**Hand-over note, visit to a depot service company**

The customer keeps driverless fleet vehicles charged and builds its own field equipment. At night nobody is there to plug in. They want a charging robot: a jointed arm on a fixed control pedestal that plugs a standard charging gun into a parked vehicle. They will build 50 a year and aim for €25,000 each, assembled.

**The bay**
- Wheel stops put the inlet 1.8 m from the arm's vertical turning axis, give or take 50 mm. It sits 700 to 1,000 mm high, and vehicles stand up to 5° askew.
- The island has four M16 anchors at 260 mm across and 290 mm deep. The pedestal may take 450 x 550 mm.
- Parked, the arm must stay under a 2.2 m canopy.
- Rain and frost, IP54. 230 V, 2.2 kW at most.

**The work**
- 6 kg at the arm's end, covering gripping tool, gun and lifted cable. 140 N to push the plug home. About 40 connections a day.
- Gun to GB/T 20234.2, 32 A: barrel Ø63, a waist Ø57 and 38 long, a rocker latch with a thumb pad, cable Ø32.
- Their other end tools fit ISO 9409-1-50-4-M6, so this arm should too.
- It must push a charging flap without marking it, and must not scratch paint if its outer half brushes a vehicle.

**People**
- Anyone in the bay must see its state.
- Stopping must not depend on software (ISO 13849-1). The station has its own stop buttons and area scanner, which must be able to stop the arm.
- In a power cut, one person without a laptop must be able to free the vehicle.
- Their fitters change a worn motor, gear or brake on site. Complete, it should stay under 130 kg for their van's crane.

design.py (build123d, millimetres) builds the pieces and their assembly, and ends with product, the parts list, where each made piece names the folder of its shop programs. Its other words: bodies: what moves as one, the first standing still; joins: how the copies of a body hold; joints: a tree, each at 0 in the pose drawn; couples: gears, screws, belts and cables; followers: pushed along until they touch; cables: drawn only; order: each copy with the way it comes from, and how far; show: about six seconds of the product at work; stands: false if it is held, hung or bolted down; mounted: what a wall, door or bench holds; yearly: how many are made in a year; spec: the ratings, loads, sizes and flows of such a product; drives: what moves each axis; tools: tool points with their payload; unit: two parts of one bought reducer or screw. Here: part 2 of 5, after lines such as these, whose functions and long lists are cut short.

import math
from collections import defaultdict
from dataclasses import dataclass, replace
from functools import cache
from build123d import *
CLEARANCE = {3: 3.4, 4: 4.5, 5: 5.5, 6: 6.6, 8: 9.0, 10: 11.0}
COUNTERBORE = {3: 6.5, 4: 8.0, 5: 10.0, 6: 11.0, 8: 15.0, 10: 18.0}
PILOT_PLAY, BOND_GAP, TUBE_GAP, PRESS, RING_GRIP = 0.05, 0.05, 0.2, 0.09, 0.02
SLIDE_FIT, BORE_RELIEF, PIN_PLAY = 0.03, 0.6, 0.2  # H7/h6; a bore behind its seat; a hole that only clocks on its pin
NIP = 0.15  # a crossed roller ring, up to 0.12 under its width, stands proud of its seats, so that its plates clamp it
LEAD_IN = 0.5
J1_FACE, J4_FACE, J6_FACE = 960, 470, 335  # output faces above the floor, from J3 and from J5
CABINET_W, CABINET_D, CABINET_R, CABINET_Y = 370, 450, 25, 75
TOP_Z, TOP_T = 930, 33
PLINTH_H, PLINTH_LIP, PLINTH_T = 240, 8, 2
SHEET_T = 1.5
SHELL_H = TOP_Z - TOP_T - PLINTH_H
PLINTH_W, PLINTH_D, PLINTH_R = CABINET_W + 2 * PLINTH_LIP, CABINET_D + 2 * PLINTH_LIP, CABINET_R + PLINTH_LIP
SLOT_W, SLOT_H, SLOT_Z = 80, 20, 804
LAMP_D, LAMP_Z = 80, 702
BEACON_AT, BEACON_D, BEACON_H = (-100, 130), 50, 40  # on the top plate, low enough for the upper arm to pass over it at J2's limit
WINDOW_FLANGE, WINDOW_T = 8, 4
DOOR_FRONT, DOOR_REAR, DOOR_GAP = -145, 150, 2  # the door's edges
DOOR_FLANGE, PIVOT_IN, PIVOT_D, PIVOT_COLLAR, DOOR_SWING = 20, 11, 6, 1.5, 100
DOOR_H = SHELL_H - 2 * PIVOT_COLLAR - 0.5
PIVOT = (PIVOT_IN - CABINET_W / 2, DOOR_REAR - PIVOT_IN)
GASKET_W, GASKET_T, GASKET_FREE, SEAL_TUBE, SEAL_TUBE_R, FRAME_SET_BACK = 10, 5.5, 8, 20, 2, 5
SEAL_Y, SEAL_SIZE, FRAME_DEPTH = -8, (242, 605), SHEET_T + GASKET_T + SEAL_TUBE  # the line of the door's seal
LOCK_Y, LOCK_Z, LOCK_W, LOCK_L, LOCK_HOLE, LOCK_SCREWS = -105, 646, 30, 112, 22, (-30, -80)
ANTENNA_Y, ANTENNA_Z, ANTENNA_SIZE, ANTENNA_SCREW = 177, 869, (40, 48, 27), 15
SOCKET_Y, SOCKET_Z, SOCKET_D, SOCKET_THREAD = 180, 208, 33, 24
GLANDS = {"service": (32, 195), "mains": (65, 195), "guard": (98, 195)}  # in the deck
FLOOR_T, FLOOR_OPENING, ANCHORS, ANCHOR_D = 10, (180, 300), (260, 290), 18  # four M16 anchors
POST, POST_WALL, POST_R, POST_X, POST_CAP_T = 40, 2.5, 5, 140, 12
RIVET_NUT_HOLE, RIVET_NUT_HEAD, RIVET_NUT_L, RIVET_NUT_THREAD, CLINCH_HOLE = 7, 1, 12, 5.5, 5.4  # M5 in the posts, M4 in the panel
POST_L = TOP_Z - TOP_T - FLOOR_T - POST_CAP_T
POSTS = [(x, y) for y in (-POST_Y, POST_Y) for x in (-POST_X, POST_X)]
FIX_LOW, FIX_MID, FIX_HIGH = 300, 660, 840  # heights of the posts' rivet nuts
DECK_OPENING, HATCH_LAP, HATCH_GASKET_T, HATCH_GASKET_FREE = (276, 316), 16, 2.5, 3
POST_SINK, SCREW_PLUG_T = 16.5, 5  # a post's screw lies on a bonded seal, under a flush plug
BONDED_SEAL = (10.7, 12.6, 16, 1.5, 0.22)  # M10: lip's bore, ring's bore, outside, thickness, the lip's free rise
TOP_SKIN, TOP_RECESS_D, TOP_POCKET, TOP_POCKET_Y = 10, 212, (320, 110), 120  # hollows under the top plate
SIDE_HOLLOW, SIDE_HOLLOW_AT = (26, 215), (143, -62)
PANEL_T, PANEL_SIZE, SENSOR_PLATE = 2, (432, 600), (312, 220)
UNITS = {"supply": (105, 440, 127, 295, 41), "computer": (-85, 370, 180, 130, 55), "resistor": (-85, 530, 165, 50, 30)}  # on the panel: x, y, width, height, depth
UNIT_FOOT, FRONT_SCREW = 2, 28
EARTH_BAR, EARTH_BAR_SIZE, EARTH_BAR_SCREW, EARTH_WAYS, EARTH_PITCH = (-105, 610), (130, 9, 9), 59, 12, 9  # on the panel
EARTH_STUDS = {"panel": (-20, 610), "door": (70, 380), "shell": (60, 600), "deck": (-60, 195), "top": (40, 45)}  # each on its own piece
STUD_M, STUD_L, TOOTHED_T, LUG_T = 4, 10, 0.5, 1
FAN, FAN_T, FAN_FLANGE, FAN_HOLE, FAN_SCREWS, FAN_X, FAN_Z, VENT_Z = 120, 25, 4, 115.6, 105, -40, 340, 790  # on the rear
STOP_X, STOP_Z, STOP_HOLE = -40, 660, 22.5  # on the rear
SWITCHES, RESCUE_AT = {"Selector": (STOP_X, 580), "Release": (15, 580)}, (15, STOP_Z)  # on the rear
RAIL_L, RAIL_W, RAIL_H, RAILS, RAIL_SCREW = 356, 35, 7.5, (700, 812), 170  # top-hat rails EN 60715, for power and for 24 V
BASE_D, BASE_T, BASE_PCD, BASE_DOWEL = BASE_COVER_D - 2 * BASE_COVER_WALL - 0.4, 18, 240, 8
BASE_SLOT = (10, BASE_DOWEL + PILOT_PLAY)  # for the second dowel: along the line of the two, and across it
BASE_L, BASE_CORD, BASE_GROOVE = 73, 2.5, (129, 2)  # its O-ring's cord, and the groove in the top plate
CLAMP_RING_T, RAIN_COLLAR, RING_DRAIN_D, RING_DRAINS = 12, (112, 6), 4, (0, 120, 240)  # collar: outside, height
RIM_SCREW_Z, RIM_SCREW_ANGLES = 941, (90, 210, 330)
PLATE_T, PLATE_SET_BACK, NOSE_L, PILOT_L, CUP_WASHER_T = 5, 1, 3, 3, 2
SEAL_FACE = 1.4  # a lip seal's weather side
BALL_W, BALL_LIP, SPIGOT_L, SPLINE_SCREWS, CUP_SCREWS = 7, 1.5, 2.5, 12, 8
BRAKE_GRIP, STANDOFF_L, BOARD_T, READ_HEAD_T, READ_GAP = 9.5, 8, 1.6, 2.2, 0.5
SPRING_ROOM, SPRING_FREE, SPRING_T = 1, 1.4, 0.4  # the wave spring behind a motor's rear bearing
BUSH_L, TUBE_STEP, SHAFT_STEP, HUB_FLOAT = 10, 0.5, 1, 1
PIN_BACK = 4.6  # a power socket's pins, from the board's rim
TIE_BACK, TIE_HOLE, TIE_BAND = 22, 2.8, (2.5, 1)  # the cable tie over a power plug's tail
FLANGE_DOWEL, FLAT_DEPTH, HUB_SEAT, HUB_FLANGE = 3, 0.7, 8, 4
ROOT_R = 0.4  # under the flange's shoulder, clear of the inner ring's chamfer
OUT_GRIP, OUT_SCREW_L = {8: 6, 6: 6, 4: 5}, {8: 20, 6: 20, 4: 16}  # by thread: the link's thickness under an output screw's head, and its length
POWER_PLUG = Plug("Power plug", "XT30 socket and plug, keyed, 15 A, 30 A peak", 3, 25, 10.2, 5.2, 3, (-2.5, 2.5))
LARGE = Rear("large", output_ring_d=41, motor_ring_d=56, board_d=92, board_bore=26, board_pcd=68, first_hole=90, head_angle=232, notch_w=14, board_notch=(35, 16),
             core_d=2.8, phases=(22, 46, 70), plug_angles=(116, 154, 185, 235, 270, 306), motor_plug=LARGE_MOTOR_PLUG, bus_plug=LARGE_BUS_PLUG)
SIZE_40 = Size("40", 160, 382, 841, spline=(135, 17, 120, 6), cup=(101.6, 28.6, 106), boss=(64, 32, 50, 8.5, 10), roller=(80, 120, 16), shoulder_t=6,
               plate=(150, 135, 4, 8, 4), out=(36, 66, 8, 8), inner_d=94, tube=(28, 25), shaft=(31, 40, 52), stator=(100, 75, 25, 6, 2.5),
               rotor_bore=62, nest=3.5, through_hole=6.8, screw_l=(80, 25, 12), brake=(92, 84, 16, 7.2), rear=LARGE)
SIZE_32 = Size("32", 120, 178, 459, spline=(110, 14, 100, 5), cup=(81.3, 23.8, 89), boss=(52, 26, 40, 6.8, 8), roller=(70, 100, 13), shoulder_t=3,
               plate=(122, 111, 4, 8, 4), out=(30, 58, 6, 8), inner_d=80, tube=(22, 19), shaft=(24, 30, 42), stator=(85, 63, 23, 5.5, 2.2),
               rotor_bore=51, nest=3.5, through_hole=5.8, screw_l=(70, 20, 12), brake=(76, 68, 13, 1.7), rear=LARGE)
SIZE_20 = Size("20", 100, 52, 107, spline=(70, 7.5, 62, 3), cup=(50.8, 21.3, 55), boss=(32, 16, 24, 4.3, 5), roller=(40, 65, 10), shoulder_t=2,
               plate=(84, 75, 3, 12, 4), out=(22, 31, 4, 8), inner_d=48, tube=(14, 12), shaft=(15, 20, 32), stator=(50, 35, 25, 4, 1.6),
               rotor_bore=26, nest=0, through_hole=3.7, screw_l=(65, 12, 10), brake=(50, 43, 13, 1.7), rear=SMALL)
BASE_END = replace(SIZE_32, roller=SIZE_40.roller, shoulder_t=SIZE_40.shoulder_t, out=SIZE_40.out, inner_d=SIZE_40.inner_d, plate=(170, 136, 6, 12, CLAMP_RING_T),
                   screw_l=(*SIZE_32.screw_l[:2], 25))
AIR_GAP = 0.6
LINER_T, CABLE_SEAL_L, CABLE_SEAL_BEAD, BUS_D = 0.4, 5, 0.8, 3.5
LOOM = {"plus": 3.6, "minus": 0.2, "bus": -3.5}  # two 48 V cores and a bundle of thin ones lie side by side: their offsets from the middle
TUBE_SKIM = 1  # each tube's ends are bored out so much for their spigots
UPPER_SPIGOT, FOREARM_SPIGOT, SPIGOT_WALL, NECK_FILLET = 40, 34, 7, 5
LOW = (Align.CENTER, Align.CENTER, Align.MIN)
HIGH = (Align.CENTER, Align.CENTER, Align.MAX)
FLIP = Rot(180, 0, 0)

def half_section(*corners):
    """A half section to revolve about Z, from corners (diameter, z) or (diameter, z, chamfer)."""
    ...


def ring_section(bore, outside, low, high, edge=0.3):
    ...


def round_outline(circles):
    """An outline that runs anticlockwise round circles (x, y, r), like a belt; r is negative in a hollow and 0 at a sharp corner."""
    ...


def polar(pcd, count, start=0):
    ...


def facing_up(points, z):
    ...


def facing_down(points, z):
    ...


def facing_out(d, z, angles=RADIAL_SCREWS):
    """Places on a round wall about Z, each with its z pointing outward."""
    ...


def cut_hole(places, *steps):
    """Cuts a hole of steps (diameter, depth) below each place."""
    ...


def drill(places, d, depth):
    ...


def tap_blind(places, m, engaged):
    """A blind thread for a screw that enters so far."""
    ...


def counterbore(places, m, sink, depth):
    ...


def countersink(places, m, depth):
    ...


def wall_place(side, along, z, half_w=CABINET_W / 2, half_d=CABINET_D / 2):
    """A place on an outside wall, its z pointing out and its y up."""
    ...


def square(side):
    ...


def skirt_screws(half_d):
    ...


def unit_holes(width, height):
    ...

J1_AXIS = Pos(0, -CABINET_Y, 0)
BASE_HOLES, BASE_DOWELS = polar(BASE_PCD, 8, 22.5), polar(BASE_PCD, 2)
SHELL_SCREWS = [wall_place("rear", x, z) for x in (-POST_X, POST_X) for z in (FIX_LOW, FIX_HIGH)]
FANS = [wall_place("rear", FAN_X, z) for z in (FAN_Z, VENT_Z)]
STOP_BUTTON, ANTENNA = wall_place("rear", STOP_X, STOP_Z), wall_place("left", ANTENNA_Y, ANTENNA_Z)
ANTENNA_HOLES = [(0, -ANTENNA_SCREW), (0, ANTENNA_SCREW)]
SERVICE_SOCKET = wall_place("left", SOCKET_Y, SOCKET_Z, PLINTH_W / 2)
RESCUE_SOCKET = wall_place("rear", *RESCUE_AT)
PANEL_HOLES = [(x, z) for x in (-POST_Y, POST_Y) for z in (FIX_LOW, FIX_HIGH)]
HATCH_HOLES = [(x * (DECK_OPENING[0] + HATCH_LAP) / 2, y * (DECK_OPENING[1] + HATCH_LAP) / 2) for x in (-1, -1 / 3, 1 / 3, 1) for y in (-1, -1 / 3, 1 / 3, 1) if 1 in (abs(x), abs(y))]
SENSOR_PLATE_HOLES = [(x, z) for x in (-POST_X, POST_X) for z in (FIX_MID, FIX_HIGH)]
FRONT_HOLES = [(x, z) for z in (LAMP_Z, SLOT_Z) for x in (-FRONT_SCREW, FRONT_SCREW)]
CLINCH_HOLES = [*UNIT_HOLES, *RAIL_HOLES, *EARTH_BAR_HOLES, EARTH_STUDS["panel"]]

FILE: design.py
FRAME_FRONT, FRAME_REAR = DOOR_FRONT - FRAME_SET_BACK - SHEET_T, DOOR_REAR + FRAME_SET_BACK + SHEET_T
CAM_AT = FRAME_DEPTH + SHEET_T


@cache
def make_floor_plate():
    depth = PLINTH_D - 2 * PLINTH_T
    with BuildPart() as plate:
        with BuildSketch():
            RectangleRounded(PLINTH_W - 2 * PLINTH_T - 1, depth, PLINTH_R)
            RectangleRounded(*FLOOR_OPENING, 20, mode=Mode.SUBTRACT)
            with GridLocations(*ANCHORS, 2, 2):
                Circle(ANCHOR_D / 2, mode=Mode.SUBTRACT)
        extrude(amount=FLOOR_T)
        tap_blind(skirt_screws(depth / 2), 5, 8)
    return plate.part


@cache
def make_post():
    with BuildPart() as post:
        with BuildSketch():
            RectangleRounded(POST, POST, POST_R)
            RectangleRounded(POST - 2 * POST_WALL, POST - 2 * POST_WALL, POST_R - POST_WALL, mode=Mode.SUBTRACT)
        extrude(amount=POST_L)
        drill([at for z in (FIX_LOW, FIX_HIGH) for at in facing_out(POST, z - FLOOR_T, (0, 90))] + facing_out(POST, FIX_MID - FLOOR_T, (90,)), RIVET_NUT_HOLE, POST_WALL)
    return post.part


@cache
def make_post_cap():
    with BuildPart() as cap:
        with BuildSketch():
            RectangleRounded(POST - 2, POST - 2, POST_R)
        extrude(amount=POST_CAP_T)
        Hole(10 / 2)
    return cap.part


@cache
def make_plinth_skirt():
    with BuildPart() as skirt:
        with BuildSketch():
            RectangleRounded(PLINTH_W, PLINTH_D, PLINTH_R)
            RectangleRounded(PLINTH_W - 2 * PLINTH_T, PLINTH_D - 2 * PLINTH_T, PLINTH_R - PLINTH_T, mode=Mode.SUBTRACT)
            with Locations((0, PLINTH_D / 2)):  # butt seam at the rear
                Rectangle(0.5, 10, mode=Mode.SUBTRACT)
        extrude(amount=PLINTH_H - PLINTH_T)
        drill(skirt_screws(PLINTH_D / 2), CLEARANCE[5], PLINTH_T)
        drill([SERVICE_SOCKET], SOCKET_THREAD + 0.5, PLINTH_T)
    return skirt.part


@cache
def make_plinth_deck():
    with BuildPart() as deck:
        with BuildSketch():
            RectangleRounded(PLINTH_W, PLINTH_D, PLINTH_R)
            RectangleRounded(*DECK_OPENING, 10, mode=Mode.SUBTRACT)  # reaches the anchors
            with Locations(*POSTS):
                RectangleRounded(POST + 1, POST + 1, 3, mode=Mode.SUBTRACT)
            with Locations(PIVOT):
                Circle(PIVOT_D / 2 + 0.1, mode=Mode.SUBTRACT)
            with Locations(*GLANDS.values()):
                Circle(20.5 / 2, mode=Mode.SUBTRACT)
            with Locations(*HATCH_HOLES):
                Circle(CLINCH_HOLE / 2, mode=Mode.SUBTRACT)
            with Locations(EARTH_STUDS["deck"]):
                Circle(STUD_M / 2, mode=Mode.SUBTRACT)
        extrude(amount=PLINTH_T)
    return deck.part


def hatch_outline():
    with BuildSketch() as outline:
        RectangleRounded(*(side + 2 * HATCH_LAP for side in DECK_OPENING), HATCH_LAP / 2)
        with Locations(*HATCH_HOLES):
            Circle(CLEARANCE[4] / 2, mode=Mode.SUBTRACT)
    return outline.sketch


@cache
def make_deck_hatch():
    """Shuts the cabinet's floor once the anchors are tight; it passes the door on edge"""
    with BuildPart() as hatch:
        extrude(hatch_outline(), SHEET_T)
    return hatch.part


@cache
def make_hatch_gasket():
    with BuildPart() as gasket:
        with BuildSketch():
            add(hatch_outline())
            RectangleRounded(*DECK_OPENING, 10, mode=Mode.SUBTRACT)
        extrude(amount=HATCH_GASKET_FREE)
    return gasket.part


@cache
def make_cabinet_shell():
    with BuildPart() as shell:
        with BuildSketch(Plane.XY.offset(PLINTH_H)):
            RectangleRounded(CABINET_W, CABINET_D, CABINET_R)
            RectangleRounded(CABINET_W - 2 * SHEET_T, CABINET_D - 2 * SHEET_T, CABINET_R - SHEET_T, mode=Mode.SUBTRACT)
            with Locations((-CABINET_W / 2, (DOOR_FRONT + DOOR_REAR) / 2)):
                Rectangle(10, DOOR_REAR - DOOR_FRONT + 2 * DOOR_GAP, mode=Mode.SUBTRACT)
        extrude(amount=SHELL_H)
        with BuildSketch(wall_place("front", 0, SLOT_Z)):
            SlotOverall(SLOT_W, SLOT_H)
        extrude(amount=-SHEET_T, mode=Mode.SUBTRACT)
        drill([wall_place("front", 0, LAMP_Z)], LAMP_D, SHEET_T)
        drill([ANTENNA], 10, SHEET_T)
        drill([ANTENNA * Pos(x, y) for x, y in ANTENNA_HOLES], CLEARANCE[4], SHEET_T)
        drill(SHELL_SCREWS, CLEARANCE[6], SHEET_T)  # the rear wall's holes
        drill(FANS, FAN_HOLE, SHEET_T)
        drill([fan * Pos(x, y) for fan in FANS for x, y in square(FAN_SCREWS)], CLEARANCE[4], SHEET_T)
        drill([STOP_BUTTON, *(wall_place("rear", *at) for at in SWITCHES.values())], STOP_HOLE, SHEET_T)
        drill([RESCUE_SOCKET], SOCKET_THREAD + 0.5, SHEET_T)
        drill([wall_place("rear", *EARTH_STUDS["shell"])], STUD_M, SHEET_T)
    return shell.part


def channel(low, high, flange, plane):
    """The section of a sheet with a flange at each end."""
    t, out = SHEET_T, 2 * SHEET_T
    with BuildSketch(plane) as section:
        add(round_outline(((low + out, out, out), (high - out, out, out), (high, flange, 0), (high - t, flange, 0),
                           (high - out, out, -t), (low + out, out, -t), (low + t, flange, 0), (low, flange, 0))))
    return section.sketch


LOCK = Pos(LOCK_Y, LOCK_Z - PLINTH_H - PIVOT_COLLAR, 0)
DOOR_RELIEF = 5


@cache
def make_door():
    """A shallow pan: its face on z = 0, x along the cabinet's depth, y up."""
    with BuildPart() as door:
        extrude(channel(DOOR_FRONT, DOOR_REAR, DOOR_FLANGE, Plane.XZ.offset(-DOOR_RELIEF)), DOOR_H - 2 * DOOR_RELIEF, dir=(0, 1, 0))
        extrude(channel(0, DOOR_H, DOOR_FLANGE, Plane.YZ.offset(DOOR_FRONT + DOOR_RELIEF)), DOOR_REAR - DOOR_FRONT - 2 * DOOR_RELIEF, dir=(1, 0, 0))
        drill([Pos(PIVOT[1], DOOR_H, PIVOT_IN) * Rot(-90, 0, 0)], PIVOT_D + 0.3, DOOR_H)
        drill([LOCK * FLIP], LOCK_HOLE + 0.4, SHEET_T)
        drill(facing_down([EARTH_STUDS["door"]], 0), STUD_M, SHEET_T)
        drill([LOCK * Pos(0, y) * FLIP for y in LOCK_SCREWS], CLEARANCE[4], SHEET_T)
    return door.part


@cache
def make_door_frame():
    """A channel behind the door's opening: its back on z = 0, x along the cabinet's depth"""
    with BuildPart() as frame:
        extrude(channel(FRAME_FRONT, FRAME_REAR, FRAME_DEPTH, Plane.XZ), SHELL_H / 2, both=True)
        with Locations((SEAL_Y, 0)):
            Box(SEAL_SIZE[0] - SEAL_TUBE, SEAL_SIZE[1] - SEAL_TUBE, SHEET_T, align=LOW, mode=Mode.SUBTRACT)
    return frame.part


@cache
def make_seal_rail(length):
    """Four of these, mitred, stand round the frame's window and meet the gasket"""
    with BuildPart() as rail:
        with BuildSketch():
            RectangleRounded(SEAL_TUBE, SEAL_TUBE, SEAL_TUBE_R)
            RectangleRounded(SEAL_TUBE - 2 * SHEET_T, SEAL_TUBE - 2 * SHEET_T, SEAL_TUBE_R - SHEET_T, mode=Mode.SUBTRACT)
        extrude(amount=length / 2 + SEAL_TUBE, both=True)
        for end in (-1, 1):
            split(bisect_by=Plane((0, 0, end * length / 2), z_dir=(-1, 0, end)), keep=Keep.BOTTOM)
    return rail.part


@cache
def make_door_gasket():
    with BuildPart() as gasket:  # one closed ring
        with BuildSketch():
            RectangleRounded(*(side + GASKET_W for side in SEAL_SIZE), GASKET_W + 2)
            RectangleRounded(*(side - GASKET_W for side in SEAL_SIZE), 2, mode=Mode.SUBTRACT)
        extrude(amount=GASKET_FREE)
    return gasket.part


@cache
def make_door_pivot():
    with BuildPart() as pivot:
        revolve(half_section((0, -8), (PIVOT_D + 0.02, -8, LEAD_IN), (PIVOT_D + 0.02, 0), (12, 0), (12, PIVOT_COLLAR), (PIVOT_D, PIVOT_COLLAR), (PIVOT_D, 9, 1), (0, 9)), Axis.Z)
    return pivot.part


@cache
def make_top_plate():
    top = J1_AXIS * Pos(0, 0, TOP_T)
    with BuildPart() as plate:
        with BuildSketch():
            RectangleRounded(CABINET_W, CABINET_D, CABINET_R)
        extrude(amount=TOP_T)
        chamfer(plate.faces().sort_by(Axis.Z)[-1].edges(), 1)
        with BuildSketch():  # hollows
            with Locations((0, TOP_POCKET_Y)):
                RectangleRounded(*TOP_POCKET, 15)
            with Locations((0, -CABINET_Y)):
                Circle(TOP_RECESS_D / 2)
            with Locations(*((side * SIDE_HOLLOW_AT[0], SIDE_HOLLOW_AT[1]) for side in (-1, 1))):
                RectangleRounded(*SIDE_HOLLOW, 12)
        extrude(amount=TOP_T - TOP_SKIN, mode=Mode.SUBTRACT)
        (groove, deep), pilot = BASE_GROOVE, SIZE_32.plate[0]
        cut_hole([top], (groove, 0), (groove, deep), (pilot + 2 * LEAD_IN, deep), (pilot, deep + LEAD_IN), (pilot, TOP_SKIN))
        tap_blind([top * Pos(x, y) for x, y in BASE_HOLES], 10, 17)
        drill([top * Pos(x, y) for x, y in BASE_DOWELS], BASE_DOWEL, 13)
        counterbore(facing_up(POSTS, TOP_T), 10, POST_SINK, TOP_T)
        drill(facing_up([PIVOT], TOP_T), PIVOT_D + 0.02, TOP_T)  # the door's upper pin, which is driven out to change the door
        tap_blind(facing_down([EARTH_STUDS["top"]], 0), 4, 6.5)
        drill(facing_up([BEACON_AT], TOP_T), 20.5, TOP_SKIN)
    return plate.part


@cache
def make_panel():
    """z = 0 on the face that carries the units, y is the height"""
    with BuildPart() as panel:
        with BuildSketch():
            with Locations((0, (FIX_LOW + FIX_HIGH) / 2)):
                RectangleRounded(*PANEL_SIZE, 5)
        extrude(amount=-PANEL_T)
        drill(facing_up(PANEL_HOLES, 0), CLEARANCE[6], PANEL_T)
        drill(facing_up(CLINCH_HOLES, 0), CLINCH_HOLE, PANEL_T)
    return panel.part


@cache
def make_sensor_plate():
    """z = 0 on the face that carries lamp and sensor, y is the height"""
    with BuildPart() as plate:
        with BuildSketch():
            with Locations((0, (FIX_MID + FIX_HIGH) / 2)):
                RectangleRounded(*SENSOR_PLATE, 5)
        extrude(amount=-PANEL_T)
        drill(facing_up(SENSOR_PLATE_HOLES, 0), CLEARANCE[6], PANEL_T)
        drill(facing_up(FRONT_HOLES, 0), CLEARANCE[4], PANEL_T)
        drill(facing_up([(0, LAMP_Z), (0, SLOT_Z)], 0), 14, PANEL_T)
    return plate.part


@cache
def make_slot_window():
    """z = 0 on the shell's inside."""
    with BuildPart() as window:
        with BuildSketch():
            SlotOverall(SLOT_W + 2 * WINDOW_FLANGE, SLOT_H + 2 * WINDOW_FLANGE)
        extrude(amount=-WINDOW_T)
        with BuildSketch():
            SlotOverall(SLOT_W - 0.4, SLOT_H - 0.4)
        extrude(amount=SHEET_T + 0.5)
    return window.part


@cache
def make_lamp_lens():
    """z = 0 on the shell's inside."""
    flange, d = LAMP_D + 2 * WINDOW_FLANGE, LAMP_D - 0.4
    with BuildPart() as lens:
        revolve(half_section((0, -WINDOW_T), (flange, -WINDOW_T, LEAD_IN), (flange, 0), (d, 0), (d, 3, 1), (50, 3), (47, 4), (0, 4)), Axis.Z)
    return lens.part


# ---------------------------------------------------------------- bought units of the pedestal
RAIL_UNITS = {  # rail, x, width, depth, upper terminals, lower terminals
    "isolator": (0, 143, 36, 70, ("out",), ("in",)),
    "breaker": (0, 106, 36, 70, ("in",), ("logic", "surge", "drives")),
    "surge": (0, 69, 36, 70, (), ("earth", "in")),
    "logic": (0, 20, 60, 100, ("out",), ("earth", "in")),
    "contactor 1": (0, -33.5, 45, 85, ("out", "coil", "mirror"), ("chain", "in")),
    "contactor 2": (0, -79.5, 45, 85, ("in", "coil", "mirror"), ("chain", "chopper", "out")),
    "fuse": (0, -118, 30, 70, ("out",), ("in",)),
    "heater": (0, -150, 24, 70, ("in",), ()),
    "pulse": (1, 15, 18, 70, ("out",), ("zero", "in")),
    "safety": (1, -18, 45, 100, ("stop", "guard", "reset", "key", "status", "arm"), ("coil 2", "mirror 2", "in", "coil 1", "mirror 1")),
    "terminals": (1, -74, 64, 50, ("in", "key", "selector", "fan 1", "fan 2", "safe", "arm"), ("charge", "heater", "computer", "can", "safety", "zero", "earth")),
    "battery": (1, -134, 54, 100, ("outside", "out"), ("zero", "in"))}
RAIL_UNIT_H = 90
UNIT_NAMES = {  # piece, what is bought, grams
    "supply": ("Drive supply", "power supply 230 V to 48 V 42 A 2000 W, with its own fan", 1950),
    "computer": ("Computer", "fanless industrial computer 24 V 40 W with CAN and 4G", 1400),
    "resistor": ("Braking resistor", "braking chopper 56 V with resistor 200 W and thermal cut-out", 600),
    "isolator": ("Isolator", "mains isolator switch 230 V 32 A, two poles", 200),
    "breaker": ("Breaker", "residual current circuit breaker with fuse action 230 V 16 A 30 mA", 220),
    "surge": ("Surge protector", "surge protector type 2, 230 V", 230),
    "logic": ("Logic supply", "rail power supply 230 V to 24 V 10 A", 750),
    "safety": ("Safety relay", "two-channel safety relay 24 V for three sensors, with monitored reset, contactor feedback and four 4 A outputs", 300),
    "contactor 1": ("Contactor A", "contactor 48 V DC 63 A, coil 24 V", 480),
    "contactor 2": ("Contactor B", "contactor 48 V DC 63 A, coil 24 V", 480),
    "fuse": ("Arm fuse", "electronic fuse 48 V 15 A, 30 A for 3 s", 110),
    "battery": ("Backup supply", "rail backup supply 24 V 10 A, with 0.8 Ah battery, charger, protection and a second input", 1100),
    "pulse": ("Pulse relay", "asymmetric cycle timer relay 24 V 1 W, contact 8 A", 65),
    "terminals": ("Terminals", "fused terminal block 24 V, a 3 A fuse in each way", 200),
    "heater": ("Cabinet heater", "PTC cabinet heater 24 V 15 W with thermostat and thermal fuse", 150)}


@cache
def make_panel_unit(which):
    """A vented case on two feet."""
    _, _, width, height, depth = UNITS[which]
    with BuildPart() as unit:
        Box(width, height + 28, UNIT_FOOT, align=LOW)
        Box(width, height, depth, align=LOW)
        with Locations((0, 0, depth)):
            with GridLocations(12, 1, int(width // 14), 1):
                Box(5, height - 24, 3, align=HIGH, mode=Mode.SUBTRACT)
        drill(facing_up(unit_holes(width, height), UNIT_FOOT), CLEARANCE[4], UNIT_FOOT)
    return unit.part


@cache
def make_din_rail():
    with BuildPart() as rail:
        with BuildSketch(Plane.YZ):
            Polygon((0, 0), (13.5, 0), (13.5, RAIL_H - 1), (RAIL_W / 2, RAIL_H - 1), (RAIL_W / 2, RAIL_H), (12.5, RAIL_H), (12.5, 1), (0, 1), align=None)
            mirror(about=Plane.YZ)
        extrude(amount=RAIL_L / 2, both=True)
        drill(facing_up([(-RAIL_SCREW, 0), (RAIL_SCREW, 0)], 1), CLEARANCE[4], 1)
    return rail.part


def rail_terminals(which):
    """Where each terminal lies on a rail unit."""
    _, _, width, _, *rows = RAIL_UNITS[which]
    return {name: (width * ((k + 0.5) / len(row) - 0.5), y) for row, y in zip(rows, (35, -35)) for k, name in enumerate(row)}


@cache
def make_rail_unit(which):
    """A stepped case whose foot hooks round the rail's lips."""
    width, depth = RAIL_UNITS[which][2:4]
    half, lip = RAIL_UNIT_H / 2, RAIL_W / 2
    with BuildPart() as unit:
        with BuildSketch(Plane.YZ):
            Polygon((0, RAIL_H), (lip, RAIL_H), (lip, RAIL_H - 1), (lip - 0.6, RAIL_H - 1), (lip + 0.4, 3), (lip + 1.4, 3), (lip + 1.4, 16), (lip + 3, 16), (lip + 3, 4), (half, 4), (half, depth - 18), (23, depth - 18), (23, depth), (0, depth), align=None)
            mirror(about=Plane.YZ)
        extrude(amount=width / 2, both=True)
        drill(facing_up(rail_terminals(which).values(), depth - 18), 6, 5)
    return unit.part


@cache
def make_earth_terminal():
    with BuildPart() as lug:
        with BuildSketch():
            Circle(4.5)
            with Locations((0, 9)):
                Rectangle(5, 14)
            Circle(CLEARANCE[4] / 2, mode=Mode.SUBTRACT)
        extrude(amount=LUG_T)
        with Locations((0, 12, 0)):
            Box(5, 8, 5, align=LOW)
    return lug.part


@cache
def make_toothed_washer():
    with BuildPart() as washer:
        with BuildSketch():
            Circle(4)
            Circle(4.3 / 2, mode=Mode.SUBTRACT)
            with PolarLocations(4, 8):
                Rectangle(2, 1, mode=Mode.SUBTRACT)
        extrude(amount=TOOTHED_T)
    return washer.part


@cache
def make_bonded_seal_ring():
    _, bore, outside, t, _ = BONDED_SEAL
    with BuildPart() as ring:
        Cylinder(outside / 2, t, align=LOW)
        Hole(bore / 2)
    return ring.part


@cache
def make_bonded_seal_lip():
    bore, web, _, t, rise = BONDED_SEAL
    with BuildPart() as lip:
        revolve(half_section((bore, 0.3 * t), (bore + 0.5, -rise), (bore + 1, -rise), (web, 0), (web, t), (bore + 1, t + rise), (bore + 0.5, t + rise), (bore, 0.7 * t)), Axis.Z)
    return lip.part


@cache
def make_screw_plug():
    """As sold, before it is pushed into its counterbore; z = 0 on its top."""
    d = COUNTERBORE[10] + 0.6
    with BuildPart() as plug:
        revolve(half_section((0, -SCREW_PLUG_T), (d, -SCREW_PLUG_T, 1), (d, 0, 0.3), (0, 0)), Axis.Z)
    return plug.part


@cache
def make_earth_bar():
    height = EARTH_BAR_SIZE[2]
    with BuildPart() as bar:
        Box(*EARTH_BAR_SIZE, align=LOW)
        drill(facing_up([(side * EARTH_BAR_SCREW, 0) for side in (-1, 1)], height), CLEARANCE[4], height)
        with Locations((0, 0, height)):
            with GridLocations(EARTH_PITCH, 1, EARTH_WAYS, 1):
                Hole(2.6, height / 2)
    return bar.part


@cache
def make_clinch_stud():
    """Its head is pressed flush into the sheet's far face."""
    with BuildPart() as stud:
        revolve(half_section((0, 0), (STUD_M, 0), (STUD_M, STUD_L, 0.48), (0, STUD_L)), Axis.Z)
    return stud.part


@cache
def make_rivet_nut():
    """z = 0 on the post's face; as set, its body fills the hole."""
    neck = RIVET_NUT_THREAD - RIVET_NUT_L
    with BuildPart() as nut:
        revolve(half_section((5, -RIVET_NUT_L), (RIVET_NUT_HOLE, -RIVET_NUT_L, 0.4), (RIVET_NUT_HOLE, 0), (10, 0), (10, RIVET_NUT_HEAD), (5.6, RIVET_NUT_HEAD), (5.6, neck), (5, neck)), Axis.Z)
    return nut.part


@cache
def make_clinch_nut():
    with BuildPart() as nut:
        revolve(half_section((4, -0.9), (CLINCH_HOLE, -0.9), (CLINCH_HOLE, 0), (7.9, 0), (7.9, 2), (4, 2)), Axis.Z)
    return nut.part


@cache
def make_nylon_insert_nut():
    """ISO 10511 M4"""
    with BuildPart() as nut:
        with BuildSketch():
            RegularPolygon(7 / 2, 6, major_radius=False)
        extrude(amount=3.2)
        revolve(half_section((0, 3.2), (6.6, 3.2), (6.6, 5, 0.5), (0, 5)), Axis.Z)
        Hole(4 / 2)
    return nut.part


@cache
def make_filter_fan():
    """A duct between two flanges; z = 0 on the wall's outside."""
    with BuildPart() as fan:
        for top in (0, FAN_FLANGE - FAN_T):
            with BuildSketch(Plane.XY.offset(top - SHEET_T)):
                RectangleRounded(FAN, FAN, 6)
                Circle(FAN_HOLE / 2, mode=Mode.SUBTRACT)
            extrude(amount=-FAN_FLANGE)
        with BuildSketch(Plane.XY.offset(-SHEET_T)):
            Circle(FAN / 2 - 0.5)
            Circle(FAN_HOLE / 2, mode=Mode.SUBTRACT)
            Circle(21)
            with PolarLocations(38, 7):
                Rectangle(38, 18, rotation=12)
        extrude(amount=-FAN_T)
        drill(facing_up(square(FAN_SCREWS), -SHEET_T), 4.3, FAN_T)
    return fan.part


@cache
def make_fan_louvre():
    with BuildPart() as louvre:
        with BuildSketch():
            RectangleRounded(FAN + 16, FAN + 16, 6)
        extrude(amount=12)
        chamfer(louvre.faces().sort_by(Axis.Z)[-1].edges(), 3)
        with GridLocations(1, 12, 1, 8):
            Box(88, 7, 12, align=LOW, mode=Mode.SUBTRACT)
        counterbore(facing_up(square(FAN_SCREWS), 12), 4, 10, 12)
    return louvre.part


@cache
def make_stop_button():
    with BuildPart() as button:
        revolve(half_section((0, -14), (22, -14), (22, 0), (30, 0), (30, 12), (24, 12), (24, 18), (40, 18), (40, 30, 4), (0, 32)), Axis.Z)
    return button.part


@cache
def make_switch_head(grip):
    """A 22 mm switch with a knob or key."""
    with BuildPart() as head:
        revolve(half_section((0, -14), (22, -14), (22, 0), (29, 0), (29, 10, 1.5), (23, 10), (23, 9), (0, 9)), Axis.Z)
        Box(grip, 20, 26, align=LOW)
    return head.part


@cache
def make_stop_contacts():
    with BuildPart() as block:
        with Locations((0, 0, -SHEET_T)):
            Cylinder(15, 12, align=HIGH)
        with Locations((0, 0, -SHEET_T - 12)):
            Box(30, 40, 30, align=HIGH)
        drill([Pos(0, 0, -SHEET_T)], 22, 14)
    return block.part


@cache
def make_antenna():
    with BuildPart() as antenna:
        Box(*ANTENNA_SIZE, align=LOW)
        fillet(antenna.edges().filter_by(lambda e: e.center().Z > 0.1), 4)
        drill(facing_down(ANTENNA_HOLES, 0), 4, 9)
    return antenna.part


@cache
def make_service_socket():
    with BuildPart() as socket:
        revolve(half_section((0, -20), (SOCKET_THREAD, -20), (SOCKET_THREAD, 0), (SOCKET_D, 0), (SOCKET_D, 9, 2), (0, 9)), Axis.Z)
    return socket.part


@cache
def make_lock_nut(thread):
    with BuildPart() as nut:
        with BuildSketch():
            RegularPolygon(thread / 2 + 3, 6, major_radius=False)
            Circle(thread / 2, mode=Mode.SUBTRACT)
        extrude(amount=-5)
    return nut.part


@cache
def make_gland(bore):
    with BuildPart() as gland:
        revolve(half_section((bore, -10), (20, -10), (20, 0), (24, 0), (24, 22, 4), (bore, 22)), Axis.Z)
        with BuildSketch():
            RegularPolygon(12.5, 6, major_radius=False)
            Circle(bore / 2, mode=Mode.SUBTRACT)
        extrude(amount=5)
    return gland.part


@cache
def make_lock_body():
    with BuildPart() as lock:
        with BuildSketch():
            with Locations((0, (LOCK_W - LOCK_L) / 2)):
                RectangleRounded(LOCK_W, LOCK_L, 8)
        extrude(amount=-7)
        Cylinder(LOCK_HOLE / 2, CAM_AT - 0.2, align=LOW)
        Hole(10.1 / 2)
        drill(facing_up([(0, y) for y in LOCK_SCREWS], 0), 4, 6)
    return lock.part


@cache
def make_lock_handle():
    with BuildPart() as handle:
        with BuildSketch(Plane.XY.offset(-7.2)):
            with Locations((0, -42)):
                SlotOverall(100, 16, rotation=90)
        extrude(amount=-3)
        with Locations((0, 0, -7.2)):
            Cylinder(5, CAM_AT + 7.2, align=LOW)
        drill([Pos(0, 0, CAM_AT)], 6, 9)
    return handle.part


@cache
def make_lock_cam():
    with BuildPart() as cam:
        with BuildSketch():
            with Locations((-13.5, 0)):
                SlotOverall(45, 18)
            Circle(CLEARANCE[6] / 2, mode=Mode.SUBTRACT)
        extrude(amount=4)
        with BuildSketch(Plane.YZ.offset(-12)):  # ramps that draw the door onto its gasket
            Polygon((2, 0), (9, 0), (9, 2.6), align=None)
            mirror(about=Plane.YZ)
        extrude(amount=-25, mode=Mode.SUBTRACT)
    return cam.part


@cache
def make_presence_sensor():
    with BuildPart() as sensor:
        with BuildSketch():
            SlotOverall(90, 25)
        extrude(amount=33)
        drill(facing_up([(x, 0) for x in (-25, 0, 25)], 33), 11, 1.5)
        drill(facing_down([(-FRONT_SCREW, 0), (FRONT_SCREW, 0)], 0), 4, 8)
    return sensor.part


@cache
def make_beacon():
    """z = 0 on the top plate"""
    with BuildPart() as beacon:
        revolve(half_section((0, -16), (20, -16), (20, 0), (BEACON_D + 4, 0), (BEACON_D + 4, 8), (BEACON_D, 8), (BEACON_D, BEACON_H, 10), (0, BEACON_H)), Axis.Z)
    return beacon.part


@cache
def make_status_lamp():
    with BuildPart() as lamp:
        revolve(half_section((0, 0), (76, 0), (76, 33), (70, 33), (60, 26), (0, 26)), Axis.Z)
        drill(facing_down([(-FRONT_SCREW, 0), (FRONT_SCREW, 0)], 0), 4, 8)
    return lamp.part


# ================================================================ joint drives: made pieces
PIN_DEPTH, SPLINE_PIN_L = 5, {SIZE_40: 24, SIZE_32: 24, SIZE_20: 16}
BUSH_D = {SIZE_40: 32, SIZE_32: 25, SIZE_20: 16}  # ISO 3547


def housing_bore(size, end):
    """Cuts what every joint's housing has: seats for crossed roller bearing, circular spline and motor, their threads and a pin's hole."""
    roller, spline, room, face = size.roller[1] - RING_GRIP, size.spline[0] + SLIDE_FIT, size.cup[2], PLATE_T + NIP
    wide, seat_end = size.spline[0] + BORE_RELIEF, size.z_motor + 6
    revolve(half_section((0, face), (roller + 2 * LEAD_IN, face), (roller, face + LEAD_IN), (roller, size.z_shoulder), (room, size.z_shoulder), (room, size.z_seat),
                         (spline, size.z_seat), (spline, seat_end), (wide, seat_end + 1), (wide, end - LEAD_IN), (wide + 2 * LEAD_IN, end), (0, end)), Axis.Z, mode=Mode.SUBTRACT)
    tap_blind(facing_down(size.plate_holes, face), size.plate[2], size.screw_l[2] - size.plate[4])
    tap_blind(facing_up(size.spline_holes, size.z_seat), size.spline[3], size.screw_l[0] - size.z_brake + size.z_seat)
    drill(facing_up(size.clock_pins[:1], size.z_seat), FLANGE_DOWEL, PIN_DEPTH)


def output_seat(at, size, thickness, wet=False):
    """Cuts what bolts to a joint's output face: pilot, cable way, screws and dowel. The link lies below at; a wet one has no hole that rain could stand in."""
    pilot, _, m, _ = size.out
    cut_hole([at], (pilot + 2 * LEAD_IN, 0), (pilot, LEAD_IN), (pilot, NOSE_L + 0.5), (size.tube[1] + 4, NOSE_L + 0.5), (size.tube[1] + 4, thickness))
    counterbore([at * p for p in facing_down(size.out_holes, -thickness)], m, 0 if wet else thickness - OUT_GRIP[m], thickness)
    drill([at * p for p in facing_up(size.dowel, 0)], FLANGE_DOWEL + 0.02, PIN_DEPTH if wet else thickness)


def flat_of(size):
    return size.hub_d / 2 - FLAT_DEPTH


def cut_hub_bore(size):
    """The bore, with its flat, of what sits on an end of the motor shaft."""
    with BuildSketch() as bore:
        Circle((size.hub_d + BOND_GAP) / 2)
        with Locations((flat_of(size) + BOND_GAP / 2, 0)):
            Rectangle(5, size.hub_d, align=(Align.MIN, Align.CENTER), mode=Mode.SUBTRACT)
    extrude(bore.sketch, 200, both=True, mode=Mode.SUBTRACT)


@cache
def make_output_flange(size, rise=0):
    """rise: how much further back the gear stands behind a wider bearing."""
    nose, pilot, socket, top = size.out[0] - PILOT_PLAY, size.boss[1] - PILOT_PLAY, size.tube[0] + BOND_GAP, size.z_boss + PILOT_L
    seat, cup_m, engaged = size.roller[0] + RING_GRIP, size.boss[4], size.screw_l[1] - size.boss[3] - CUP_WASHER_T
    face = PLATE_T + NIP
    with BuildPart() as flange:
        revolve(half_section((size.tube[1], -NOSE_L, 1), (nose, -NOSE_L, LEAD_IN), (nose, face), (seat, face, LEAD_IN), (seat, size.z_shoulder),
                             (size.inner_d, size.z_shoulder), (size.inner_d, size.z_boss, LEAD_IN), (pilot, size.z_boss), (pilot, top, 0.3), (socket, top, 0.3),
                             (socket, PLATE_T + rise), (size.tube[1], PLATE_T + rise)), Axis.Z)
        fillet(flange.edges().filter_by(GeomType.CIRCLE).filter_by_position(Axis.Z, size.z_shoulder - 0.1, size.z_shoulder + 0.1).sort_by(SortBy.RADIUS)[0], ROOT_R)
        m = size.out[2]
        tap_blind(facing_down(size.out_holes, face), m, OUT_SCREW_L[m] - OUT_GRIP[m] - PLATE_T)
        drill(facing_down(size.dowel, face), FLANGE_DOWEL, PIN_DEPTH)
        if size.rear is LARGE and not rise:  # tapped through; thread locker and the inner plate keep the grease in
            drill(facing_up(size.cup_holes, size.z_boss), cup_m, size.z_boss - PLATE_T)
        else:
            tap_blind(facing_up(size.cup_holes, size.z_boss), cup_m, engaged)
    return flange.part

@cache
def make_inner_plate(size):
    with BuildPart() as plate:
        revolve(ring_section(size.out[0], size.inner_d, 0, PLATE_T, LEAD_IN), Axis.Z)
        drill(facing_up(size.out_holes, PLATE_T), CLEARANCE[size.out[2]], PLATE_T)
        drill(facing_up(size.dowel, PLATE_T), FLANGE_DOWEL + 0.2, PLATE_T)
    return plate.part


@cache
def make_outer_plate(size):
    with BuildPart() as plate:
        revolve(ring_section(size.seal_d, size.plate[0], PLATE_SET_BACK, PLATE_T), Axis.Z)
        countersink(facing_down(size.plate_holes, PLATE_SET_BACK), size.plate[2], PLATE_T)
    return plate.part


@cache
def make_base_clamp_ring():
    """Its collar stands up under the turntable and keeps rain from the seal; what creeps over it leaves by three drains, level with the seal's face."""
    (outside, _, m, _, _), (collar, high), bore, top = BASE_END.plate, RAIN_COLLAR, BASE_END.seal_d, PLATE_T - CLAMP_RING_T
    with BuildPart() as ring:
        revolve(half_section((bore, top - high, LEAD_IN), (collar, top - high, LEAD_IN), (collar, top), (outside, top, LEAD_IN), (outside, PLATE_T, LEAD_IN),
                             (bore, PLATE_T, LEAD_IN)), Axis.Z)
        drill(facing_down(BASE_END.plate_holes, top), CLEARANCE[m], CLAMP_RING_T)
        drill(facing_out(outside, SEAL_FACE - RING_DRAIN_D / 2, RING_DRAINS), RING_DRAIN_D, (outside - bore) / 2 + 1)
    return ring.part


@cache
def make_cup_washer(size):
    with BuildPart() as washer:
        with BuildSketch():
            Circle(size.boss[0] / 2 + 1)
            Circle(size.tube[0] / 2 + 0.25, mode=Mode.SUBTRACT)
            with Locations(*size.cup_holes):
                Circle(CLEARANCE[size.boss[4]] / 2, mode=Mode.SUBTRACT)
        extrude(amount=CUP_WASHER_T)
    return washer.part


@cache
def make_central_tube(size):
    """Ground outside; its far end runs in the motor shaft's bush and has a shoulder for the output encoder's ring."""
    outside, bore = size.tube
    with BuildPart() as tube:
        revolve(half_section((bore, PLATE_T), (outside, PLATE_T, 0.3), (outside, size.z_output_ring), (outside - TUBE_STEP, size.z_output_ring),
                             (outside - TUBE_STEP, size.z_track, 0.3), (bore, size.z_track)), Axis.Z)
    return tube.part


@cache
def make_motor_shaft(size):
    bore, seat, shoulder = size.shaft[0], size.ball_seat, size.shaft[1] + 3
    front, rear, rotor = size.z_floor - BALL_W, size.z_shield + BALL_W, size.rotor_bore - BOND_GAP
    start, end, magnets = size.z_seat + 0.5, size.z_shaft_end, size.z_stack - 2
    ring, bush = size.hub_d - SHAFT_STEP, BUSH_D[size]
    with BuildPart() as shaft:
        revolve(half_section((bore, start), (size.hub_d, start, 0.3), (size.hub_d, front), (seat, front, 0.3), (seat, size.z_floor), (shoulder, size.z_floor), (shoulder, size.z_floor + 1),
                             (rotor + 3, size.z_floor + 1, 0.3), (rotor + 3, magnets), (rotor, magnets), (rotor, size.z_shield - 1, LEAD_IN), (shoulder, size.z_shield - 1),
                             (shoulder, size.z_shield), (seat, size.z_shield), (seat, rear, 0.3), (size.hub_d, rear), (size.hub_d, size.z_motor_ring), (ring, size.z_motor_ring),
                             (ring, end, 0.3), (bush, end, 0.3), (bush, end - BUSH_L), (bore, end - BUSH_L)), Axis.Z)
        for low, high in ((start, front), (rear, end)):  # flats that drive wave generator and brake
            with Locations((flat_of(size), 0, low)):
                Box(5, size.hub_d, high - low, align=(Align.MIN, Align.CENTER, Align.MIN), mode=Mode.SUBTRACT)
    return shaft.part


def cable_notch(reach, width, top, depth):
    """A U notch from the rim in to the radius reach."""
    with BuildSketch(Plane.XY.offset(top)) as notch:
        with Locations((reach + 25, 0)):
            SlotOverall(50, width)
    extrude(notch.sketch, -depth, mode=Mode.SUBTRACT)


@cache
def make_motor_housing(size):
    outside, bearing, stator = size.spline[0], size.shaft[2] + SLIDE_FIT, size.stator[0] + BOND_GAP
    room, nose, spigot = size.stator[0] - 2 * size.stator[4] + 1.4, size.z_motor - size.nest, size.stator[0] + 4
    boss = [(bearing + 6, nose, LEAD_IN), (bearing + 6, size.z_motor)] if size.nest else []
    with BuildPart() as housing:
        revolve(half_section((bearing - 4, nose), *boss, (outside, size.z_motor, LEAD_IN), (outside, size.z_shield, LEAD_IN), (spigot, size.z_shield, 0.3),
                             (spigot, size.z_shield - SPIGOT_L - 0.5), (stator, size.z_shield - SPIGOT_L - 0.5, LEAD_IN), (stator, size.z_stack), (room, size.z_stack),
                             (room, size.z_floor), (bearing, size.z_floor, LEAD_IN), (bearing, nose + BALL_LIP), (bearing - 4, nose + BALL_LIP)), Axis.Z)
        length = size.z_shield - size.z_motor
        drill(facing_up(size.spline_holes, size.z_shield), size.through_hole, length)
        drill(facing_down(size.clock_pins[:1], size.z_motor), FLANGE_DOWEL + PIN_PLAY, PIN_DEPTH + 1)
        drill(facing_up(size.clock_pins[1:], size.z_shield), FLANGE_DOWEL, PIN_DEPTH + 2)
        if size.rear is LARGE:  # way for the cables to the next joint
            cable_notch(size.stator[0] / 2 + 1.5, size.rear.notch_w, size.z_shield, length - 8)
    return housing.part


@cache
def make_end_shield(size):
    """The rear bearing slides in it, pushed by a wave spring."""
    outside, bearing, spigot = size.spline[0] - 0.4, size.shaft[2] + SLIDE_FIT, size.stator[0] + 4 - SLIDE_FIT
    tail, low, boss, lip = size.z_brake + size.rear_nest, size.z_shield - SPIGOT_L, size.shaft[2] + 6, size.shaft[2] - 6
    with BuildPart() as shield:
        revolve(half_section((bearing, size.z_shield, LEAD_IN), (size.stator[0] - 1, size.z_shield), (size.stator[0] - 1, low), (spigot, low, LEAD_IN), (spigot, size.z_shield),
                             (outside, size.z_shield, 0.3), (outside, size.z_brake, 0.3), (boss, size.z_brake), (boss, tail, LEAD_IN), (lip, tail), (lip, tail - BALL_LIP),
                             (bearing, tail - BALL_LIP)), Axis.Z)
        drill(facing_up(size.spline_holes, size.z_brake), size.through_hole, size.end_wall)
        drill(facing_up(size.clock_pins[1:], size.z_brake), FLANGE_DOWEL + PIN_PLAY, size.end_wall)
        drill(facing_up(size.brake_holes, size.z_brake), 3, size.end_wall)
        cable_notch(size.brake[0] / 2 - 2, size.rear.notch_w, size.z_brake, size.end_wall + SPIGOT_L)
    return shield.part


@cache
def make_drive_board(rear):
    with BuildPart() as board:
        Cylinder(rear.board_d / 2, BOARD_T, align=LOW)
        Hole(rear.board_bore / 2)
        drill(facing_up(rear.board_holes, BOARD_T), 3.2, BOARD_T)
        drill(facing_up(rear.tie_holes, BOARD_T), TIE_HOLE, BOARD_T)
        for socket, (plug, _) in rear.sockets.items():
            if plug.pins:
                drill([rear.socket_frame(socket) * Pos(-PIN_BACK, y) for y in plug.pins], plug.pin_hole, BOARD_T)
        cable_notch(*rear.board_notch, BOARD_T, BOARD_T)
    return board.part


# ---------------------------------------------------------------- joint drives: bought pieces
def roller_track(size):
    bore, outside, width = size.roller
    return (bore + outside) / 2, PLATE_T + width / 2, 0.27 * width


@cache
def make_roller_inner(size):
    pitch, mid, h = roller_track(size)
    with BuildPart() as ring:  # the row of crossed rollers is one ridge on this ring
        revolve(half_section((size.roller[0], PLATE_T, LEAD_IN), (pitch - 0.5, PLATE_T), (pitch - 0.5, mid - h), (pitch + 2 * h, mid), (pitch - 0.5, mid + h),
                             (pitch - 0.5, size.z_shoulder), (size.roller[0], size.z_shoulder, LEAD_IN)), Axis.Z)
    return ring.part


@cache
def make_roller_outer(size):
    pitch, mid, h = roller_track(size)
    with BuildPart() as ring:
        revolve(half_section((pitch + 0.5, PLATE_T), (size.roller[1], PLATE_T, LEAD_IN), (size.roller[1], size.z_shoulder, LEAD_IN), (pitch + 0.5, size.z_shoulder),
                             (pitch + 0.5, mid + h - 0.15), (pitch + 2 * h + 0.2, mid), (pitch + 0.5, mid - h + 0.15)), Axis.Z)
    return ring.part


@cache
def make_ball_inner(bore, outside, width):
    pitch, ball = (bore + outside) / 2, 0.18 * width
    with BuildPart() as ring:  # the row of balls is one ridge on this ring
        revolve(half_section((bore, 0, 0.3), (pitch - 1, 0), (pitch - 1, width / 2 - ball), (pitch + 2 * ball, width / 2), (pitch - 1, width / 2 + ball), (pitch - 1, width), (bore, width, 0.3)), Axis.Z)
    return ring.part


@cache
def make_ball_outer(bore, outside, width):
    pitch, ball = (bore + outside) / 2, 0.18 * width
    with BuildPart() as ring:
        revolve(half_section((pitch - 0.6, 0), (outside, 0, 0.3), (outside, width, 0.3), (pitch - 0.6, width), (pitch - 0.6, width / 2 + ball), (pitch + 2 * ball + 0.2, width / 2),
                             (pitch - 0.6, width / 2 - ball)), Axis.Z)
    return ring.part


@cache
def make_lip_seal(size):
    outside, lip = size.seal_d + 0.3, size.inner_d - 0.6  # as sold, before it is fitted
    with BuildPart() as seal:
        revolve(half_section((outside, SEAL_FACE), (outside, 4.5), (size.seal_d - 3, 4.5), (size.seal_d - 3, 2.6), (size.inner_d + 4, 2.6), (size.inner_d + 1, 4),
                             (lip, 4), (lip, 3), (size.inner_d + 3, SEAL_FACE)), Axis.Z)
    return seal.part


@cache
def make_v_ring(size):
    """Stretched on the central tube, its lip on the motor shaft's end: it keeps the gear's grease from brake and encoders."""
    wall, width = (4, 6) if size.rear is LARGE else (3, 4.5)
    bore, outside, face = size.tube[0] - 0.6, size.tube[0] + 2 * wall, size.z_seat + 0.5
    with BuildPart() as ring:
        revolve(half_section((bore, face - width), (outside, face - width), (outside, face - 2.2), (bore + 3, face - 2.2), (outside - 0.6, face - 0.5),
                             (outside - 1.6, face + 0.2), (bore, face - 2)), Axis.Z)
    return ring.part


@cache
def make_circular_spline(size):
    with BuildPart() as ring:  # its fine teeth are drawn as a smooth face
        revolve(ring_section(size.cup[0] + 0.2, size.spline[0], size.z_seat, size.z_motor, 0.6), Axis.Z)
        drill(facing_up(size.spline_holes, size.z_motor), CLEARANCE[size.spline[3]], size.spline[1])
        drill(facing_up(size.clock_pins[:1], size.z_motor), FLANGE_DOWEL + PIN_PLAY, size.spline[1])
    return ring.part


@cache
def make_flexspline(size):
    d, t, low, boss = size.cup[0] - 0.6, 0.012 * size.cup[0], size.z_boss, size.boss[0]
    with BuildPart() as cup:
        revolve(half_section((size.boss[1], low, LEAD_IN), (boss, low), (boss, low + t / 2), (d - t, low + t / 2, 3 * t), (d - t, size.z_seat - t), (d, size.z_seat), (d, size.z_motor - 0.7),
                             (d - 3 * t, size.z_motor - 0.7), (d - 3 * t, low + 1.5 * t, 2.5 * t), (boss, low + 1.5 * t), (boss, low + size.boss[3]), (size.boss[1], low + size.boss[3])), Axis.Z)
        drill(facing_up(size.cup_holes, low + size.boss[3]), CLEARANCE[size.boss[4]], size.boss[3])
    return cup.part


@cache
def make_wave_generator(size):
    pitch, ball, top, hub = 0.82 * size.cup[0], 0.07 * size.cup[0], size.z_motor - 0.7, size.shaft[1] + 3
    plug, mid, low = 0.964 * size.cup[0] - 0.9, size.z_seat + size.spline[1] / 2, size.z_seat + 0.5
    dish = [(size.shaft[2] + 8, top), (size.shaft[2] + 8, top - size.nest)] if size.nest else []
    with BuildPart() as cam:
        revolve(half_section((0, low), (plug, low, LEAD_IN), (plug, top), (pitch + 0.8 * ball, top), (pitch + 0.8 * ball, mid), (pitch - 0.8 * ball, mid), (pitch - 0.8 * ball, top),
                             *dish, (hub, top - size.nest), (hub, size.z_floor - BALL_W), (0, size.z_floor - BALL_W)), Axis.Z)
        with Locations(*facing_up(polar(pitch, 23), mid)):
            Cylinder(ball / 2, ball)
        cut_hub_bore(size)
    return cam.part


@cache
def make_stator(size):
    outside, bore, stack, _, _ = size.stator
    with BuildPart() as stator:
        with BuildSketch(Plane.XY.offset(size.z_stack)):
            Circle(outside / 2)
            Circle(bore / 2, mode=Mode.SUBTRACT)
            with PolarLocations(bore / 2, 18):
                Rectangle(2.4, 1.2, mode=Mode.SUBTRACT)
        extrude(amount=stack)
    return stator.part


@cache
def make_end_winding(size):
    outside, bore, _, tall, rim = size.stator
    with BuildPart() as winding:
        revolve(half_section((bore + 2.6, 0), (outside - 2 * rim, 0), (outside - 2 * rim, tall, 1.2), (bore + 2.6, tall, 1.2)), Axis.Z)
        with Locations((0, 0, 1)):
            with PolarLocations((outside + bore) / 4, 18, start_angle=10):
                Box(outside - bore, 1, tall, align=LOW, mode=Mode.SUBTRACT)
    return winding.part


@cache
def make_rotor(size):
    outside = size.stator[1] - 2 * AIR_GAP
    with BuildPart() as rotor:
        with BuildSketch(Plane.XY.offset(size.z_stack - 2)):
            Circle(outside / 2)
            Circle(size.rotor_bore / 2, mode=Mode.SUBTRACT)
            with PolarLocations(outside / 2, 20):
                Rectangle(4, 0.5, mode=Mode.SUBTRACT)
        extrude(amount=size.stator[2] + 4)
    return rotor.part


@cache
def make_brake_body(size):
    (d, pcd, length, cover), low, high, bore = size.brake, size.z_brake, size.z_encoder, size.shaft[1] + 5
    recess, floor, top = size.shaft[2] + 6.2, low + size.rear_nest + 0.5, high - cover
    with BuildPart() as brake:  # its coil, springs and armature are left undrawn
        revolve(half_section((bore, floor), (recess, floor), (recess, low), (d, low), (d, low + 6.5), (d - 1, low + 6.5), (d - 1, low + 7), (d, low + 7),
                             (d, high, 0.3), (bore, high), (bore, top), (pcd - 7, top), (pcd - 7, top - 2.8), (bore, top - 2.8)), Axis.Z)
        cut_hole(facing_up(size.brake_holes, high), (5.8, 0), (5.8, length - BRAKE_GRIP), (3.2, length - BRAKE_GRIP), (3.2, length))
        drill(facing_up(size.rear.board_holes, high), 3, 6.5)
    return brake.part


@cache
def make_brake_disc(size):
    """It floats along the shaft's flat, so that both its faces are clamped."""
    hub, disc, top = size.shaft[1] + 3, size.brake[1] - 8, size.z_encoder - size.brake[3] - 0.15
    low, high = size.z_shield + BALL_W + HUB_FLOAT / 2, size.z_motor_ring - HUB_FLOAT / 2
    with BuildPart() as rotor:
        revolve(half_section((0, low), (hub, low), (hub, top - 2.5), (disc, top - 2.5), (disc, top), (hub, top), (hub, high), (0, high)), Axis.Z)
        cut_hub_bore(size)
    return rotor.part


@cache
def make_motor_ring(size):
    """Like the output ring, it is pressed lightly against a shoulder, with a low-strength retaining compound. Two M2 jacking screws draw it off, and the output ring with it."""
    d, bore, low, web = size.rear.motor_ring_d, size.hub_d - SHAFT_STEP - RING_GRIP, size.z_motor_ring, size.z_shaft_end
    with BuildPart() as ring:
        revolve(half_section((bore, low), (d, low), (d, size.z_track), (d - 7, size.z_track), (d - 7, web), (bore, web)), Axis.Z)
        drill(facing_up(polar((size.rear.output_ring_d + d - 7) / 2, 2), web), 2, web - low)
    return ring.part


@cache
def make_output_ring(size):
    with BuildPart() as ring:
        revolve(ring_section(size.tube[0] - TUBE_STEP - RING_GRIP, size.rear.output_ring_d, size.z_output_ring, size.z_track, 0.1), Axis.Z)
    return ring.part


@cache
def make_tube_bush(size):
    with BuildPart() as bush:
        revolve(ring_section(size.tube[0] + PILOT_PLAY, BUSH_D[size] + 2 * RING_GRIP, size.z_shaft_end - BUSH_L, size.z_shaft_end), Axis.Z)
    return bush.part


@cache
def make_wave_spring(size):
    """Four waves at their free height, about the middle of the room that they are squeezed into."""
    r, rise = size.shaft[2] / 2 - 0.2, (SPRING_FREE - SPRING_T) / 2
    wave = [(0, rise), (0.1 * r, rise), (0.62 * r, -rise), (0.7 * r, -rise), (0.92 * r, rise), (r + 1, rise)]
    with BuildPart() as spring:
        with BuildSketch(Plane.XZ):
            Polygon(*((x, z - SPRING_T / 2) for x, z in wave), *((x, z + SPRING_T / 2) for x, z in reversed(wave)), align=None)
            mirror(about=Plane.YZ)
        extrude(amount=r + 1, both=True)
        Cylinder(r, 2 * SPRING_FREE, mode=Mode.INTERSECT)
        Cylinder(r - 2.6, 2 * SPRING_FREE, mode=Mode.SUBTRACT)
    return spring.part


@cache
def make_o_ring(bore, cord):
    with BuildPart() as ring:
        Torus((bore + cord) / 2, cord / 2)
    return ring.part


@cache
def make_plug(plug):
    """x = 0 at the board's rim."""
    with BuildPart() as pair:
        with Locations((-plug.back, 0, 0)):
            Box(plug.tail - plug.back, plug.width, plug.height, align=(Align.MAX, Align.CENTER, Align.MIN))
        chamfer(pair.edges().filter_by(Axis.X).group_by(Axis.Z)[-1].sort_by(Axis.Y)[0], plug.height / 4)  # its key
        with Locations((-0.7 * plug.tail, 0, plug.height)):  # where the plug enters
            Box(0.4, plug.width, 0.4, align=HIGH, mode=Mode.SUBTRACT)
        for y in plug.pins:
            with Locations((-PIN_BACK, y)):
                Cylinder((plug.pin_hole - 0.3) / 2, BOARD_T + 1, align=HIGH)
    return pair.part


@cache
def make_cable_tie():
    (band, t), wide, high = TIE_BAND, POWER_PLUG.width, POWER_PLUG.height + BOARD_T
    with BuildPart() as tie:
        with BuildSketch(Plane.YZ.offset(-TIE_BACK)):
            with Locations((0, high / 2 - BOARD_T)):
                RectangleRounded(wide + 2 * t, high + 2 * t, t)
                Rectangle(wide, high, mode=Mode.SUBTRACT)
        extrude(amount=band / 2, both=True)
    return tie.part


def loom(rear):
    """Each of its strands: name, diameter, offset."""
    return [(strand, BUS_D if strand == "bus" else rear.core_d, side) for strand, side in LOOM.items()]


@cache
def make_cable_seal(size, bus_only=False):
    """A slit rubber insert that grips the loom and shuts its way against water; its bead is squeezed flat in the hole, and the bus is potted in it."""
    body, bead, mid = size.tube[1] + 4 + PRESS, CABLE_SEAL_BEAD, -CABLE_SEAL_L / 2
    with BuildPart() as seal:
        revolve(half_section((0, -CABLE_SEAL_L), (body, -CABLE_SEAL_L, LEAD_IN), (body, mid - 1.5 * bead), (body + 2 * bead, mid - bead / 2), (body + 2 * bead, mid + bead / 2),
                             (body, mid + 1.5 * bead), (body, 0, LEAD_IN), (0, 0)), Axis.Z)
        for _, d, side in [("bus", BUS_D, 0)] if bus_only else loom(size.rear):
            drill([Pos(0, side)], d, CABLE_SEAL_L)
    return seal.part


@cache
def make_cable_liner(size, rise=0):
    seat, sleeve, low, high = size.tube[1] + PRESS, size.tube[1] - 0.3, -NOSE_L - LINER_T, size.z_track + rise + 1
    with BuildPart() as liner:  # its flare is shut in between the output's nose and the link
        revolve(half_section((sleeve - 2 * LINER_T, low, 0.6), (size.tube[1] + 7, low), (size.tube[1] + 7, -NOSE_L), (seat, -NOSE_L), (seat, PLATE_T - 1), (sleeve, PLATE_T),
                             (sleeve, high), (sleeve - 2 * LINER_T, high)), Axis.Z)
    return liner.part


@cache
def make_read_head():
    with BuildPart() as head:
        Box(5, 5, READ_HEAD_T, align=HIGH)
    return head.part


@cache
def make_standoff():
    with BuildPart() as standoff:
        with BuildSketch():
            RegularPolygon(5.5 / 2, 6, major_radius=False)
        extrude(amount=STANDOFF_L)
        Cylinder(3 / 2, 6, align=HIGH)
        drill([Pos(0, 0, STANDOFF_L)], 3, 6)
    return standoff.part


# ================================================================ housings, forks and tubes
BASE_FOOT = J1_FACE - TOP_Z


@cache
def make_arm_base():
    """J1's housing; z runs down from the output face"""
    collar, barrel, top = BASE_END.plate[0], SIZE_32.plate[0], BASE_FOOT - BASE_T
    with BuildPart() as base:
        revolve(half_section((0, PLATE_T + NIP), (collar, PLATE_T + NIP, LEAD_IN), (collar, top), (BASE_D, top, 1), (BASE_D, BASE_FOOT, LEAD_IN), (barrel - TUBE_GAP, BASE_FOOT),
                             (barrel - TUBE_GAP, BASE_L, 1), (0, BASE_L)), Axis.Z)
        housing_bore(BASE_END, BASE_L)
        drill(facing_down([(0, 0)], BASE_END.z_shoulder), SIZE_40.cup[2], BASE_END.z_boss - BASE_END.z_shoulder + 1.5)  # room for the inner ring and the flange's shoulder
        drill(facing_down(BASE_HOLES, top), CLEARANCE[10], BASE_T)
        drill(facing_down(BASE_DOWELS[:1], top), BASE_DOWEL + 0.02, BASE_T)
        with BuildSketch(Plane.XY.offset(top)):
            with Locations(BASE_DOWELS[1]):
                SlotOverall(*BASE_SLOT)
        extrude(amount=BASE_T, mode=Mode.SUBTRACT)
        tap_blind(facing_out(BASE_D, J1_FACE - RIM_SCREW_Z, [-a for a in RIM_SCREW_ANGLES]), 4, 7)
    return base.part


def cast_barrel(fork, end, neck_d, neck_to):
    """A barrel with a neck blended into its side, as cast."""
    d = fork.size.plate[0]
    with BuildPart() as casting:
        with Locations((0, 0, PLATE_T + NIP)):
            Cylinder(d / 2, end - PLATE_T - NIP, align=LOW, rotation=(0, 0, 180))
        with Locations(Pos(0, 0, fork.gap) * Rot(0, 90, 0)):
            Cylinder(neck_d / 2, neck_to, align=LOW)
        fillet(casting.edges().filter_by(GeomType.BSPLINE), NECK_FILLET)
    return casting.part


def tube_seat(d, wall):
    return d - 2 * wall + TUBE_SKIM


def neck_frame(fork):
    return Pos(0, 0, fork.gap) * Rot(0, 90, 0)
